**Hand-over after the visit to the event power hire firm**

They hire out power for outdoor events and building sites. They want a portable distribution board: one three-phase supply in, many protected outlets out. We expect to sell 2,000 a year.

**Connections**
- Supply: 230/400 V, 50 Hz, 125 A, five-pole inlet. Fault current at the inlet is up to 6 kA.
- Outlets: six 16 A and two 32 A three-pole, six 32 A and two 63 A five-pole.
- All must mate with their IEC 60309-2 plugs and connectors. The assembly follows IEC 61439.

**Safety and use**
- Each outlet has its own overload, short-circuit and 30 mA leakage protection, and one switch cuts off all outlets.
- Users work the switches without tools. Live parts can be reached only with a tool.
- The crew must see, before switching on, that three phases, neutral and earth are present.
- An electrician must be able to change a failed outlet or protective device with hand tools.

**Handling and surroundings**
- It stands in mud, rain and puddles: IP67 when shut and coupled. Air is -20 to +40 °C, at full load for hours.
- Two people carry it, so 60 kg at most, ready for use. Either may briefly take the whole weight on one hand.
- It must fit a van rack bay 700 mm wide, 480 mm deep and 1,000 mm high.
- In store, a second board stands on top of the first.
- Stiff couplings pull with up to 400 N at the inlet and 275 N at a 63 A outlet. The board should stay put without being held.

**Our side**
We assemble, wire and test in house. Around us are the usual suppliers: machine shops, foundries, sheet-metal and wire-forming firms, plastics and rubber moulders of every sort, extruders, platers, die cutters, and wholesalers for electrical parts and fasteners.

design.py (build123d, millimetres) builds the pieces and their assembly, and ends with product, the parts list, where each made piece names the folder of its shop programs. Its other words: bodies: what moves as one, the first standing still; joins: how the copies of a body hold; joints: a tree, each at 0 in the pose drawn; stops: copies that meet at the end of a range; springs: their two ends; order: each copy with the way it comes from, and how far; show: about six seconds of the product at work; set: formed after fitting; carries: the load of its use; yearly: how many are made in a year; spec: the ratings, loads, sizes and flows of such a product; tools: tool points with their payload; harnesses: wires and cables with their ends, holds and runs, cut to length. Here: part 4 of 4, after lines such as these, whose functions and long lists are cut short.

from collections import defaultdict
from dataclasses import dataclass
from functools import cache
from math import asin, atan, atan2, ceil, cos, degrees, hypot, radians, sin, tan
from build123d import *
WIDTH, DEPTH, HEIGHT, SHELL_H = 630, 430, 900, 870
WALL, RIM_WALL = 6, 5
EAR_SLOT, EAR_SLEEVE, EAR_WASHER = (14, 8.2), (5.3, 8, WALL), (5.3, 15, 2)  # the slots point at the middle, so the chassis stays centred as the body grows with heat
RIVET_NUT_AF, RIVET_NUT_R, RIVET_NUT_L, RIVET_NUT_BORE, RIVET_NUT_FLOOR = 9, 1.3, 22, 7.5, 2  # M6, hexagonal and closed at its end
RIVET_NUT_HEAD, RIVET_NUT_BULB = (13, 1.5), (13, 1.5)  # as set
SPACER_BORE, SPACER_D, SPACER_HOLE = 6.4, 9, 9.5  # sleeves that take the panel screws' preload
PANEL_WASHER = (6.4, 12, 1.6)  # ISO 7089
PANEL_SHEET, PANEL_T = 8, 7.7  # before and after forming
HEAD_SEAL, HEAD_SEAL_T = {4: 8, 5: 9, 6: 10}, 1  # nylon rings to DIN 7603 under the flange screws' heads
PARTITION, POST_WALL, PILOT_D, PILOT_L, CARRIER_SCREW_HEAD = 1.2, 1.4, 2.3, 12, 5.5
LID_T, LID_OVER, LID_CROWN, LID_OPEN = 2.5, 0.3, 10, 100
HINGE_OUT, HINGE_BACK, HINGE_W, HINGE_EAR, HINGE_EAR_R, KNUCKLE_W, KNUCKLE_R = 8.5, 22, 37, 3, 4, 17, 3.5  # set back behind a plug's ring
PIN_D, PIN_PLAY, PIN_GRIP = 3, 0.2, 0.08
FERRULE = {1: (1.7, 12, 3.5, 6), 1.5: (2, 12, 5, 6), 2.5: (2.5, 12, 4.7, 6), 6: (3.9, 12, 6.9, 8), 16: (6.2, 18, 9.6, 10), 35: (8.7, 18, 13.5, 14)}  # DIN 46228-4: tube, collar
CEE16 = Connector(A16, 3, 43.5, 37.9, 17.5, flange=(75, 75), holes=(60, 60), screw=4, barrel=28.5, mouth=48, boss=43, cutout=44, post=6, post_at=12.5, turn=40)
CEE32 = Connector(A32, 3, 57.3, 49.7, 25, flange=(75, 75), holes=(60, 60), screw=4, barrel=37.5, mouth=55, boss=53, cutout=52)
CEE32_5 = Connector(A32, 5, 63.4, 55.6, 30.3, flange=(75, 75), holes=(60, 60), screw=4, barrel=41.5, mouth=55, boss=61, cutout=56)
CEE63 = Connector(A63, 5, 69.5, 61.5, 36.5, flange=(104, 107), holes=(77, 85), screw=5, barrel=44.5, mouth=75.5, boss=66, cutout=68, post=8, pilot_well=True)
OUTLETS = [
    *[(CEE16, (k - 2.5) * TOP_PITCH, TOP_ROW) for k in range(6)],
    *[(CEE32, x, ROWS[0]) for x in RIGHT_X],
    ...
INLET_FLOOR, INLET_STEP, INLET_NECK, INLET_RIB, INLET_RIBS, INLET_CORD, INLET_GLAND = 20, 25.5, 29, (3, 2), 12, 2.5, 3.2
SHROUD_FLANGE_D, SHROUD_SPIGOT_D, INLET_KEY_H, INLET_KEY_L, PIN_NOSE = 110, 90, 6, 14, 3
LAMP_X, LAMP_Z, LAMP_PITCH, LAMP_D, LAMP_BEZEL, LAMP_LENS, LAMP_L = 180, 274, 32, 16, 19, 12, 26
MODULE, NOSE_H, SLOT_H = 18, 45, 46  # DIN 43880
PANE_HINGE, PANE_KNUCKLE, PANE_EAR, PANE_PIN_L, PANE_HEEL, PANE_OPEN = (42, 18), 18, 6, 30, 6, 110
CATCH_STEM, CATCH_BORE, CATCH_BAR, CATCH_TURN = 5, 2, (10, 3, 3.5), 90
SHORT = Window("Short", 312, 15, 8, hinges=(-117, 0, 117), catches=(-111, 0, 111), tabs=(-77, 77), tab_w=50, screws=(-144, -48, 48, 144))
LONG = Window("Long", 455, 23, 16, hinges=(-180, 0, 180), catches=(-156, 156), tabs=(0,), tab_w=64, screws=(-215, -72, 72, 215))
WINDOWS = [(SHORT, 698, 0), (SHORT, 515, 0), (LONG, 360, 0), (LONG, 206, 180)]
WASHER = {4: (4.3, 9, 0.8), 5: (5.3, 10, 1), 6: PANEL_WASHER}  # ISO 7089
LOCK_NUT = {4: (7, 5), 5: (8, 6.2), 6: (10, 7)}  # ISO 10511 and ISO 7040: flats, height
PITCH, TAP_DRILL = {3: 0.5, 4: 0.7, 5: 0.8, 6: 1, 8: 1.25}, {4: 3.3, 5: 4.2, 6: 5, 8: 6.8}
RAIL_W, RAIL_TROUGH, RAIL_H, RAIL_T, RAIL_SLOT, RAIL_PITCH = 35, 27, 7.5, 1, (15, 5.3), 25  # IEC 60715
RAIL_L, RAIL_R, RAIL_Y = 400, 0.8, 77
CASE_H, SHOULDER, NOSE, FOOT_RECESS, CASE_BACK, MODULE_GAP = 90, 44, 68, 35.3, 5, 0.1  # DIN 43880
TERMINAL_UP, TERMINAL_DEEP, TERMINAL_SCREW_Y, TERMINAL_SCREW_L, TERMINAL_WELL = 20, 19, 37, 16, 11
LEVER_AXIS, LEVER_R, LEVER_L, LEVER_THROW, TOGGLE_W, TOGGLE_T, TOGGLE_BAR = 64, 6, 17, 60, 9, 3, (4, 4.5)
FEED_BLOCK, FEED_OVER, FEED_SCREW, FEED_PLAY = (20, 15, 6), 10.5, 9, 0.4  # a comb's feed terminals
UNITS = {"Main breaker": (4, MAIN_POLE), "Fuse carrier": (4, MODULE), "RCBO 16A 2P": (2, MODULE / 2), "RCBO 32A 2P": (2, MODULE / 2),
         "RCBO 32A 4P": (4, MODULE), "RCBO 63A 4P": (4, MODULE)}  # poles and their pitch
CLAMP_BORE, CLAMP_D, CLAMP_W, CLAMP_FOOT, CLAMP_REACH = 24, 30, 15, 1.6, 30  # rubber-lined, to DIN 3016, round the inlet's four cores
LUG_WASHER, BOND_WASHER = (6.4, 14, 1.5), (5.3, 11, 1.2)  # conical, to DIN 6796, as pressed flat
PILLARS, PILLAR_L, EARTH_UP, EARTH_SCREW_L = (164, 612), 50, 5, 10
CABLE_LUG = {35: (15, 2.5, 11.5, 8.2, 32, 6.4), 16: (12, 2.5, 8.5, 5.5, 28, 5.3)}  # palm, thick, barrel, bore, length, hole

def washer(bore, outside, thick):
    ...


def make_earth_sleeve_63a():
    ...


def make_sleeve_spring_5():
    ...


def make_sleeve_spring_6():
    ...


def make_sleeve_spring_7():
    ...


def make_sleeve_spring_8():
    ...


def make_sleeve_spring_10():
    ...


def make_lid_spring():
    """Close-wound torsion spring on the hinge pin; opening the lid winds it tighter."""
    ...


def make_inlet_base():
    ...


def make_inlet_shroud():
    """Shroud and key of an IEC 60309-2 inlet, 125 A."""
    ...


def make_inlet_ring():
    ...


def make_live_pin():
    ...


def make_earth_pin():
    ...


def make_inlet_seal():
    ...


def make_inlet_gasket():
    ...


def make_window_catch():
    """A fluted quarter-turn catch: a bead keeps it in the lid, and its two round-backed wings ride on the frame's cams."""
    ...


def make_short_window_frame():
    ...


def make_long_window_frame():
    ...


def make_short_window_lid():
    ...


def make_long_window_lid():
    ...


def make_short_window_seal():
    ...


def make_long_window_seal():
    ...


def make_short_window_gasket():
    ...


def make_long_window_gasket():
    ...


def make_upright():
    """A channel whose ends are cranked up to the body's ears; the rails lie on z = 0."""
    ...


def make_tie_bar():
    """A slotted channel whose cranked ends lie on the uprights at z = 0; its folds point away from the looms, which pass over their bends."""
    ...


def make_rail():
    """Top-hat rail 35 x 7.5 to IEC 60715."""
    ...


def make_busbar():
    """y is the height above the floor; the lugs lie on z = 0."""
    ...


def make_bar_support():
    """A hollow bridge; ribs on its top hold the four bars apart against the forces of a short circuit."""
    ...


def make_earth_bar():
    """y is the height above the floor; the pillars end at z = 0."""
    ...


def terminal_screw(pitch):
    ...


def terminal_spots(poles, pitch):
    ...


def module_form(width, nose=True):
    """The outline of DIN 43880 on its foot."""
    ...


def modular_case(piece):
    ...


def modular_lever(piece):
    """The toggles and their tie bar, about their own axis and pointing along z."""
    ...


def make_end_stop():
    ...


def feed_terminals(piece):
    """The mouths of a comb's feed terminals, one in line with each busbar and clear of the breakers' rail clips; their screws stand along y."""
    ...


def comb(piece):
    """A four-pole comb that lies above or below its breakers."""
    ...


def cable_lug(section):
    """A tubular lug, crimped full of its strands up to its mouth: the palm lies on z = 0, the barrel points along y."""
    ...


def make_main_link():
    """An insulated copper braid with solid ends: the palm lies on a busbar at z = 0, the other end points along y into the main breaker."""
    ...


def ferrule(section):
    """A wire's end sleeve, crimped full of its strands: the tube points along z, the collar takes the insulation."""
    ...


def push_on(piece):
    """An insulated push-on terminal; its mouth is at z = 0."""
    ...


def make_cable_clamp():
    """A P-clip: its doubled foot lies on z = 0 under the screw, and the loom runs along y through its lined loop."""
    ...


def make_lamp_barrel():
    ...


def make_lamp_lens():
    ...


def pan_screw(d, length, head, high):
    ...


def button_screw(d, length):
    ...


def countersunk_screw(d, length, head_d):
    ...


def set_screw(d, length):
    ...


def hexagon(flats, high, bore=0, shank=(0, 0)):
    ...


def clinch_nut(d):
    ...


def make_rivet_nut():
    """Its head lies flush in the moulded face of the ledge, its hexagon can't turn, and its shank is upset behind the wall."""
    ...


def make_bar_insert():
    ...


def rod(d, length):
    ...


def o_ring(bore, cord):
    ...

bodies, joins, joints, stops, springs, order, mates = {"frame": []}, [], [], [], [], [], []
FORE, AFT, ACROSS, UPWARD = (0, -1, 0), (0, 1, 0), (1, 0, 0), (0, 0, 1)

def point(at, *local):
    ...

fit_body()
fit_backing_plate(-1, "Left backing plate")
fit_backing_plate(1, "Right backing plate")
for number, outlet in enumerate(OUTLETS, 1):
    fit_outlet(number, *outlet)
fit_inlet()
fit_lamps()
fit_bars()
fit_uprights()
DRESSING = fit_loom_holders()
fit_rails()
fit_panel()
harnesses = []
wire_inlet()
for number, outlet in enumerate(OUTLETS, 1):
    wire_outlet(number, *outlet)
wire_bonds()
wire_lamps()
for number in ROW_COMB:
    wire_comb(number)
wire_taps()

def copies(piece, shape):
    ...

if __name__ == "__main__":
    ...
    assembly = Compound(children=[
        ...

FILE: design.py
        *copies("Earth sleeve 63A", make_earth_sleeve_63a()),  # Earth sleeve 63A
        *copies("Sleeve spring 5", make_sleeve_spring_5()),  # Sleeve spring 5
        *copies("Sleeve spring 6", make_sleeve_spring_6()),  # Sleeve spring 6
        *copies("Sleeve spring 7", make_sleeve_spring_7()),  # Sleeve spring 7
        *copies("Sleeve spring 8", make_sleeve_spring_8()),  # Sleeve spring 8
        *copies("Sleeve spring 10", make_sleeve_spring_10()),  # Sleeve spring 10
        *copies("Lid spring", make_lid_spring()),  # Lid spring
        *copies("Inlet base", make_inlet_base()),  # Inlet base
        *copies("Inlet shroud", make_inlet_shroud()),  # Inlet shroud
        *copies("Inlet ring", make_inlet_ring()),  # Inlet ring
        *copies("Live pin", make_live_pin()),  # Live pin
        *copies("Earth pin", make_earth_pin()),  # Earth pin
        *copies("Inlet seal", make_inlet_seal()),  # Inlet seal
        *copies("Inlet gasket", make_inlet_gasket()),  # Inlet gasket
        *copies("Short window frame", make_short_window_frame()),  # Short window frame
        *copies("Short window lid", make_short_window_lid()),  # Short window lid
        *copies("Short window seal", make_short_window_seal()),  # Short window seal
        *copies("Short window gasket", make_short_window_gasket()),  # Short window gasket
        *copies("Long window frame", make_long_window_frame()),  # Long window frame
        *copies("Long window lid", make_long_window_lid()),  # Long window lid
        *copies("Long window seal", make_long_window_seal()),  # Long window seal
        *copies("Long window gasket", make_long_window_gasket()),  # Long window gasket
        *copies("Window catch", make_window_catch()),  # Window catch
        *copies("Upright", make_upright()),  # Upright
        *copies("Tie bar", make_tie_bar()),  # Tie bar
        *copies("Rail", make_rail()),  # Rail
        *copies("Busbar", make_busbar()),  # Busbar
        *copies("Bar support", make_bar_support()),  # Bar support
        *copies("Earth bar", make_earth_bar()),  # Earth bar
        *copies("Main breaker", modular_case("Main breaker")),  # Main breaker
        *copies("Main breaker lever", modular_lever("Main breaker")),  # Main breaker lever
        *copies("RCBO 16A 2P", modular_case("RCBO 16A 2P")),  # RCBO 16A 2P
        *copies("RCBO 16A 2P lever", modular_lever("RCBO 16A 2P")),  # RCBO 16A 2P lever
        *copies("RCBO 32A 2P", modular_case("RCBO 32A 2P")),  # RCBO 32A 2P
        *copies("RCBO 32A 2P lever", modular_lever("RCBO 32A 2P")),  # RCBO 32A 2P lever
        *copies("RCBO 32A 4P", modular_case("RCBO 32A 4P")),  # RCBO 32A 4P
        *copies("RCBO 32A 4P lever", modular_lever("RCBO 32A 4P")),  # RCBO 32A 4P lever
        *copies("RCBO 63A 4P", modular_case("RCBO 63A 4P")),  # RCBO 63A 4P
        *copies("RCBO 63A 4P lever", modular_lever("RCBO 63A 4P")),  # RCBO 63A 4P lever
        *copies("Fuse carrier", modular_case("Fuse carrier")),  # Fuse carrier
        *copies("Blank module", module_form(MODULE - MODULE_GAP)),  # Blank module
        *copies("Main link", make_main_link()),  # Main link
        *copies("End stop", make_end_stop()),  # End stop
        *copies("Single-phase comb", comb("Single-phase comb")),  # Single-phase comb
        *copies("Three-phase comb", comb("Three-phase comb")),  # Three-phase comb
        *copies("Cable lug 35", cable_lug(35)),  # Cable lug 35
        *copies("Cable lug 16", cable_lug(16)),  # Cable lug 16
        *copies("Receptacle", push_on("Receptacle")),  # Receptacle
        *copies("Tap receptacle", push_on("Tap receptacle")),  # Tap receptacle
        *copies("Cable clamp", make_cable_clamp()),  # Cable clamp
        *copies("Ferrule 1", ferrule(1)),  # Ferrule 1
        *copies("Ferrule 1.5", ferrule(1.5)),  # Ferrule 1.5
        *copies("Ferrule 2.5", ferrule(2.5)),  # Ferrule 2.5
        *copies("Ferrule 6", ferrule(6)),  # Ferrule 6
        *copies("Ferrule 16", ferrule(16)),  # Ferrule 16
        *copies("Ferrule 35", ferrule(35)),  # Ferrule 35
        *copies("Lamp barrel", make_lamp_barrel()),  # Lamp barrel
        *copies("Red lens", make_lamp_lens()),  # Red lens
        *copies("Blue lens", make_lamp_lens()),  # Blue lens
        *copies("Green lens", make_lamp_lens()),  # Green lens
        *copies("Lamp seal", washer(LAMP_D, LAMP_BEZEL, 1)),  # Lamp seal
        *copies("Lamp nut", hexagon(19, 3, LAMP_D)),  # Lamp nut
        *copies("Flange screw M4", pan_screw(4, 25, 8, 3.1)),  # Flange screw M4
        *copies("Flange screw M5", pan_screw(5, 25, 9.5, 3.7)),  # Flange screw M5
        *copies("Flange screw M6", pan_screw(6, 30, 12, 4.6)),  # Flange screw M6
        *copies("Sealing ring M4", washer(4, HEAD_SEAL[4], HEAD_SEAL_T)),  # Sealing ring M4
        *copies("Sealing ring M5", washer(5, HEAD_SEAL[5], HEAD_SEAL_T)),  # Sealing ring M5
        *copies("Sealing ring M6", washer(6, HEAD_SEAL[6], HEAD_SEAL_T)),  # Sealing ring M6
        *copies("Panel screw", button_screw(6, 25)),  # Panel screw
        *copies("Panel washer", washer(*PANEL_WASHER)),  # Panel washer
        *copies("Rail screw", pan_screw(5, 6, 9.5, 3.7)),  # Rail screw
        *copies("Earth screw", pan_screw(5, 10, 9.5, 3.7)),  # Earth screw
        *copies("Earth bar screw", pan_screw(5, 25, 9.5, 3.7)),  # Earth bar screw
        *copies("Lug screw", hexagon(10, 4, shank=(6, 12))),  # Lug screw
        *copies("Carrier screw", countersunk_screw(2.9, 13, CARRIER_SCREW_HEAD)),  # Carrier screw
        *copies("Shroud screw", pan_screw(2.9, 13, 5.5, 2.4)),  # Shroud screw
        *copies("Window screw", pan_screw(4.2, 19, 8, 3.5)),  # Window screw
        *copies("Terminal screw M3", pan_screw(3, TERMINAL_SCREW_L, 5.6, 2.4)),  # Terminal screw M3
        *copies("Terminal screw M5", pan_screw(5, TERMINAL_SCREW_L, 9.5, 3.7)),  # Terminal screw M5
        *copies("Chassis screw", button_screw(5, 12)),  # Chassis screw
        *copies("Chassis washer", washer(*EAR_WASHER)),  # Chassis washer
        *copies("Chassis sleeve", washer(*EAR_SLEEVE)),  # Chassis sleeve
        *copies("Busbar screw", countersunk_screw(4, 16, 8.96)),  # Busbar screw
        *copies("Set screw M4", set_screw(4, 5)),  # Set screw M4
        *copies("Set screw M5", set_screw(5, EARTH_SCREW_L)),  # Set screw M5
        *copies("Set screw M6", set_screw(6, 6)),  # Set screw M6
        *copies("Set screw M8", set_screw(8, 8)),  # Set screw M8
        *copies("Clinch nut M5", clinch_nut(5)),  # Clinch nut M5

        *copies("Rivet nut", make_rivet_nut()),  # Rivet nut
        *copies("Bar insert", make_bar_insert()),  # Bar insert
        *copies("Panel sleeve", washer(SPACER_BORE, SPACER_D, PANEL_T)),  # Panel sleeve
        *copies("Stud", rod(5, 18)),  # Stud
        *copies("Lock nut M4", hexagon(*LOCK_NUT[4], 4)),  # Lock nut M4
        *copies("Lock nut M5", hexagon(*LOCK_NUT[5], 5)),  # Lock nut M5
        *copies("Lock nut M6", hexagon(*LOCK_NUT[6], 6)),  # Lock nut M6
        *copies("Washer M4", washer(*WASHER[4])),  # Washer M4
        *copies("Washer M5", washer(*WASHER[5])),  # Washer M5
        *copies("Washer M6", washer(*WASHER[6])),  # Washer M6
        *copies("Spring washer M5", washer(*BOND_WASHER)),  # Spring washer M5
        *copies("Spring washer M6", washer(*LUG_WASHER)),  # Spring washer M6
        *copies("Earth pillar", hexagon(10, PILLAR_L, 5)),  # Earth pillar
        *copies("Lid pin", rod(PIN_D, HINGE_W - 1)),  # Lid pin
        *copies("Window pin", rod(PIN_D, PANE_PIN_L)),  # Window pin
        *copies("Inlet O-ring", o_ring(SHROUD_SPIGOT_D, INLET_CORD)),  # Inlet O-ring
    ])


def made(material, finish, *names, **more):
    return {name: {"folder": name.lower().replace(" ", "_"), "material": material, "finish": finish, **more} for name in names}


def thread(male, d, pitch, start, end):
    return [{"male": male, "d": d, "pitch": pitch, "from": [0, 0, start], "to": [0, 0, end]}]


def rail_unit(piece, sold_as, grams):
    d = terminal_screw(UNITS[piece][1])
    tapped = [{"male": False, "d": d, "pitch": PITCH[d], "from": [x, y, SHOULDER - TERMINAL_WELL], "to": [x, y, TERMINAL_UP + 9]}
              for x, y in terminal_spots(*UNITS[piece])]
    return {piece: {"bought": sold_as, "finish": GREY, "grams": grams, "threads": tapped}}


def comb_unit(piece, sold_as, grams):
    tapped = [{"male": False, "d": 6, "pitch": PITCH[6], "from": point(at, 0, FEED_OVER, FEED_SCREW), "to": point(at, 0, FEED_PLAY, FEED_SCREW)}
              for at in feed_terminals(piece)]
    return {piece: {"bought": sold_as, "material": "copper ETP", "finish": GREY, "grams": grams, "threads": tapped}}


def breaker(piece, sold_as, grams):
    return {**rail_unit(piece, sold_as, grams),
            f"{piece} lever": {"bought": sold_as, "material": "PA6 V0", "finish": "black plastic", "grams": round(grams / 60)}}


BLACK, WHITE, GREY, BLUE, RED = "#26282d plastic", "#eeeeec plastic", "#d0d3cf plastic", "#2f74d6 plastic", "#d6453c plastic"
SIZES = [c.name for c in (CEE16, CEE32, CEE32_5, CEE63)]
LAMP = "LED indicator lamp 16 mm 230 V 0.2 W IP67"
STAINLESS = {"material": "stainless steel 304", "finish": "stainless steel"}
STANDARD = {
    "Flange screw M4": "ISO7045 M4x25", "Flange screw M5": "ISO7045 M5x25", "Flange screw M6": "ISO7045 M6x30", "Panel screw": "ISO7380 M6x25",
    "Rail screw": "ISO7045 M5x6", "Earth bar screw": "ISO7045 M5x25", "Lug screw": "ISO4017 M6x12", "Shroud screw": "TAPPING 2.9x13",
    "Window screw": "TAPPING 4.2x19", "Chassis screw": "ISO7380 M5x12", "Busbar screw": "ISO10642 M4x16", "Set screw M4": "ISO4026 M4x5",
    "Set screw M5": f"ISO4026 M5x{EARTH_SCREW_L}", "Set screw M6": "ISO4026 M6x6", "Set screw M8": "ISO4026 M8x8", "Clinch nut M5": "CLINCH M5", "Stud": "STUD M5x18",
    "Lock nut M4": "ISO10511 M4", "Lock nut M5": "ISO7040 M5", "Lock nut M6": "ISO7040 M6", **{f"Washer M{d}": f"ISO7089 M{d}" for d in WASHER},
    "Terminal screw M3": "ISO7045 M3x16", "Terminal screw M5": "ISO7045 M5x16", "Panel washer": "ISO7089 M6", "Earth screw": "ISO7045 M5x10",
}
BOARD_WEIGHT = 500  # newtons, wired
RINGS_FREE = {f"ring {n}": OUTLETS[n - 1][0].turn for n in (2, 5, 7, 10, 12, 15)}
LIDS_OPEN = {name.replace("ring", "lid"): LID_OPEN for name in RINGS_FREE}
CATCHES_FREE = {name: CATCH_TURN for name in bodies if name.startswith("catch")}
WINDOWS_OPEN = {f"window {n + 1}": PANE_OPEN for n in range(len(WINDOWS))}

product = {
    "name": "Portable power distribution board 125 A",
    "yearly": 2000,
    "pieces": {
        **made("HDPE", BLACK, "Body", "Left front rim", "Right front rim", "Rear rim", "Grip", "Channel block", "Panel"),
        **made("galvanised steel DX51D", "zinc steel", "Left backing plate", "Right backing plate", "Upright", "Tie bar"),
        **made("PA6 V0", WHITE, *[f"{kind} {size}" for kind in ("Housing", "Ring") for size in SIZES], "Inlet base", "Inlet ring"),
        **made("PA6 V0", GREY, *[f"Carrier {size}" for size in SIZES]),
        **made("PA6 V0", BLUE, *[f"Lid {size}" for size in SIZES[:2]]),
        **made("PA6 V0", RED, *[f"Lid {size}" for size in SIZES[2:]]),
        **made("PA6-GF30 V0", "#b01c24 plastic", "Inlet shroud"),
        **made("brass C360", "nickel", *[f"{kind} sleeve {amps}A" for kind in ("Live", "Earth") for amps in (16, 32, 63)], "Live pin", "Earth pin"),
        **made("stainless spring steel 301", "stainless steel", "Lid spring", *[f"Sleeve spring {pin}" for pin in (5, 6, 7, 8, 10)], flexible=True),
        **made("PC-ABS V0", GREY, "Short window frame", "Long window frame"),
        **made("PC", "clear", "Short window lid", "Long window lid"),
        **made("PA6", "#4a4d52 plastic", "Window catch"),
        **made("foam", "black rubber", "Panel gasket", "Inlet gasket", "Inlet seal", *[f"{kind} {size}" for kind in ("Flange gasket", "Lid seal") for size in SIZES],
               *[f"{w.name} window {kind}" for w in (SHORT, LONG) for kind in ("seal", "gasket")]),  # closed-cell EPDM
        **made("copper ETP", "#b5532a paint", "Busbar"),  # epoxy over tin, bare at the lugs
        **made("PA6-GF30 V0", "#9c2f26 plastic", "Bar support"),
        **made("brass C360", "brass", "Earth bar"),
        **breaker("Main breaker", "circuit breaker 4-pole C125 400 V 10 kA", 680),
        **breaker("RCBO 16A 2P", "RCBO circuit breaker 1P+N C16 30 mA 230 V 6 kA", 120),
        **breaker("RCBO 32A 2P", "RCBO circuit breaker 1P+N C32 30 mA 230 V 6 kA", 125),
        **breaker("RCBO 32A 4P", "RCBO circuit breaker 4-pole C32 30 mA 400 V 6 kA", 450),
        **breaker("RCBO 63A 4P", "RCBO circuit breaker 4-pole C63 30 mA 400 V 6 kA", 490),
        **rail_unit("Fuse carrier", "DIN rail fuse carrier 4-pole with covers, 10x38 fuses 2 A 500 V 100 kA", 220),
        "Blank module": {"bought": "clip-on blank module, one way wide", "material": "PA6 V0", "finish": GREY, "grams": 20},
        "Rail": {"bought": f"slotted DIN rail {RAIL_W} x {RAIL_H}, {RAIL_L} long", "material": "galvanised steel DX51D", "finish": "zinc steel"},
        "End stop": {"bought": "clip-on end stop for 35 mm rail", "material": "PA6 V0", "finish": GREY, "grams": 9},
        **comb_unit("Single-phase comb", "insulated comb busbar 8 x 1P+N 80 A with feed terminals", 130),
        **comb_unit("Three-phase comb", "insulated comb busbar 4 x 4-pole 125 A with feed terminals", 380),
        "Main link": {"bought": "insulated flexible copper braid 35 mm2 160 A with solid ends", "material": "copper ETP", "finish": "tin", "grams": 85},
        **{f"Cable lug {s}": {"bought": f"crimp cable lug {s} mm2", "material": "copper ETP", "finish": "tin"} for s in CABLE_LUG},
        "Lamp barrel": {"bought": LAMP, "material": "brass C360", "finish": "chrome", "grams": 14, "threads": thread(True, LAMP_D, 1, 0, -18)},
        **{f"{colour} lens": {"bought": LAMP, "material": "PC", "finish": f"{tint} plastic", "grams": 1}
           for colour, tint in (("Red", "#c81e2d"), ("Blue", "#2234c0"), ("Green", "#14803c"))},
        "Lamp seal": {"bought": "sealing washer 16 x 19 x 1", "material": "rubber EPDM", "finish": "black rubber"},
        "Lamp nut": {"bought": "panel nut M16 x 1", "material": "brass C360", "finish": "nickel", "threads": thread(False, LAMP_D, 1, 0, 3)},
        "Earth pillar": {"bought": "hexagon spacer M5 x 50", "material": "brass C360", "finish": "brass", "threads": thread(False, 5, 0.8, 0, PILLAR_L)},
        "Rivet nut": {"bought": "closed-end hexagon rivet nut M6, grip 3 to 5.5", **STAINLESS, "set": True,
                      "threads": thread(False, 6, PITCH[6], -WALL - RIVET_NUT_BULB[1], RIVET_NUT_FLOOR - RIVET_NUT_L)},
        "Chassis washer": {"bought": "heavy washer DIN 7349, {} x {} x {}".format(*EAR_WASHER), **STAINLESS},
        "Chassis sleeve": {"bought": "spacer sleeve {} x {} x {}".format(*EAR_SLEEVE), **STAINLESS},
        **{f"Sealing ring M{d}": {"bought": f"nylon sealing washer {d} x {outside} x {HEAD_SEAL_T}", "material": "PA6", "finish": WHITE} for d, outside in HEAD_SEAL.items()},
        **{f"Spring washer M{int(size[0])}": {"bought": "conical spring washer DIN 6796, {} x {} x {}".format(*size), "material": "stainless spring steel 301",
                                              "finish": "stainless steel"} for size in (BOND_WASHER, LUG_WASHER)},
        "Panel sleeve": {"bought": f"spacer sleeve {SPACER_BORE} x {SPACER_D} x {PANEL_T}", **STAINLESS},
        **{f"Ferrule {s}": {"bought": f"insulated crimp ferrule {s} mm2", "material": "copper ETP", "finish": "tin"} for s in FERRULE},
        "Receptacle": {"bought": "insulated push-on terminal 2.8 x 0.8", "material": "brass C260", "finish": RED, "grams": 0.6},
        "Tap receptacle": {"bought": "insulated push-on terminal 6.3 x 0.8", "material": "brass C260", "finish": RED, "grams": 1.3},
        "Cable clamp": {"bought": f"P-clip DIN 3016, {CLAMP_BORE} x {CLAMP_W}, EPDM-lined", "material": "galvanised steel DX51D", "finish": "black rubber", "grams": 16},
        "Carrier screw": {"bought": "countersunk thread-forming screw 2.9 x 13", **STAINLESS, "threads": thread(True, 2.9, -1.3, -1.3, -13)},
        "Lid pin": {"bought": f"knurled pin 3 x {HINGE_W - 1}", **STAINLESS},
        "Window pin": {"bought": f"knurled pin 3 x {PANE_PIN_L}", **STAINLESS},
        "Inlet O-ring": {"bought": "ORING 90x2.5"},
        "Bar insert": {"bought": "INSERT M4x8", "finish": "brass"},
        # Machine screws other than those of terminals, lugs, flanges and panel are ordered with a locking patch
        **{piece: {"bought": size, "finish": "stainless steel"} for piece, size in STANDARD.items()},
    },
    "bodies": bodies,
    "joins": joins,
    "joints": joints,
    "stops": stops,
    "springs": springs,
    # Supply: the inlet, 3 x 400 V + N + PE, 50 Hz, 125 A, to the main breaker (35 mm2), and by its four braids to the busbars.
    # The busbars feed three combs (35 mm2); each outlet hangs on its own RCBO (16 A on 2.5, 32 A on 6, 63 A on 16 mm2).
    # The single-phase comb takes L1, L2 and L3 in turn; each five-pole outlet has L1, L2, L3 and N clockwise from earth.
    # Earth runs unswitched to two earth bars (16 mm2), every outlet (as its phases), the backing plates (by the pillars) and the chassis (16 mm2).
    # The lamps, 230 V 1 mA, are tapped ahead of the main breaker (1.5 mm2, short-circuit-proof); a 2 A fuse lies in each phase and in neutral (1 mm2).
    # The red ones form a star of their own on the three phases; blue lies between L1 and neutral, green between L1 and earth.
    # No wire crosses a joint or leaves the box, and none is fixed to the panel.
    "harnesses": harnesses,
    "order": order,
    "show": [
        {"move": {**RINGS_FREE, "inlet ring": 90}, "seconds": 0.7},
        {"light": True, "seconds": 0.3},
        {"move": LIDS_OPEN, "seconds": 1},
        {"move": CATCHES_FREE, "seconds": 0.8},
        {"move": WINDOWS_OPEN, "seconds": 1.2},
        {"move": {"main": LEVER_THROW}, "seconds": 0.4},
        {"move": {name.replace("ring", "breaker"): LEVER_THROW for name in RINGS_FREE}, "seconds": 0.4},
        {"move": dict.fromkeys([*WINDOWS_OPEN, *LIDS_OPEN], 0), "seconds": 1.2},
        {"move": dict.fromkeys([*CATCHES_FREE, *RINGS_FREE], 0), "seconds": 0.7},
    ],
    "carries": [{"on": ["Left front rim-1", "Right front rim-1", "Rear rim-1"], "newtons": BOARD_WEIGHT}],  # a second board stacked on top
    "spec": {
        "size": [WIDTH, DEPTH, HEIGHT],
        "grams": 42000,
        "volts": 400, "amps": 125, "hz": 50, "ka": 6, "bil_kv": 4,
        "watts_lost": 150, "cooling": "AN",  # an estimate, at full load
        "ip": "IP67",  # with lids and windows locked and the inlet coupled
        "mates": mates,
        "swap": {"pull": AFT, "grip": "RCBO 32A 4P-1", "release": "rail clip", "live": False, "tools": True},  # with the panel and the comb off
        "loads": [
            {"on": "Grip-1", "newtons": BOARD_WEIGHT, "way": (0, 0, 1)},  # lifted by one hand
            {"on": "Inlet shroud-1", "newtons": 400, "way": FORE},  # withdrawal forces of IEC 60309-1
            {"on": "Carrier 63A 5P-1", "newtons": 275, "way": FORE},
        ],
    },
}
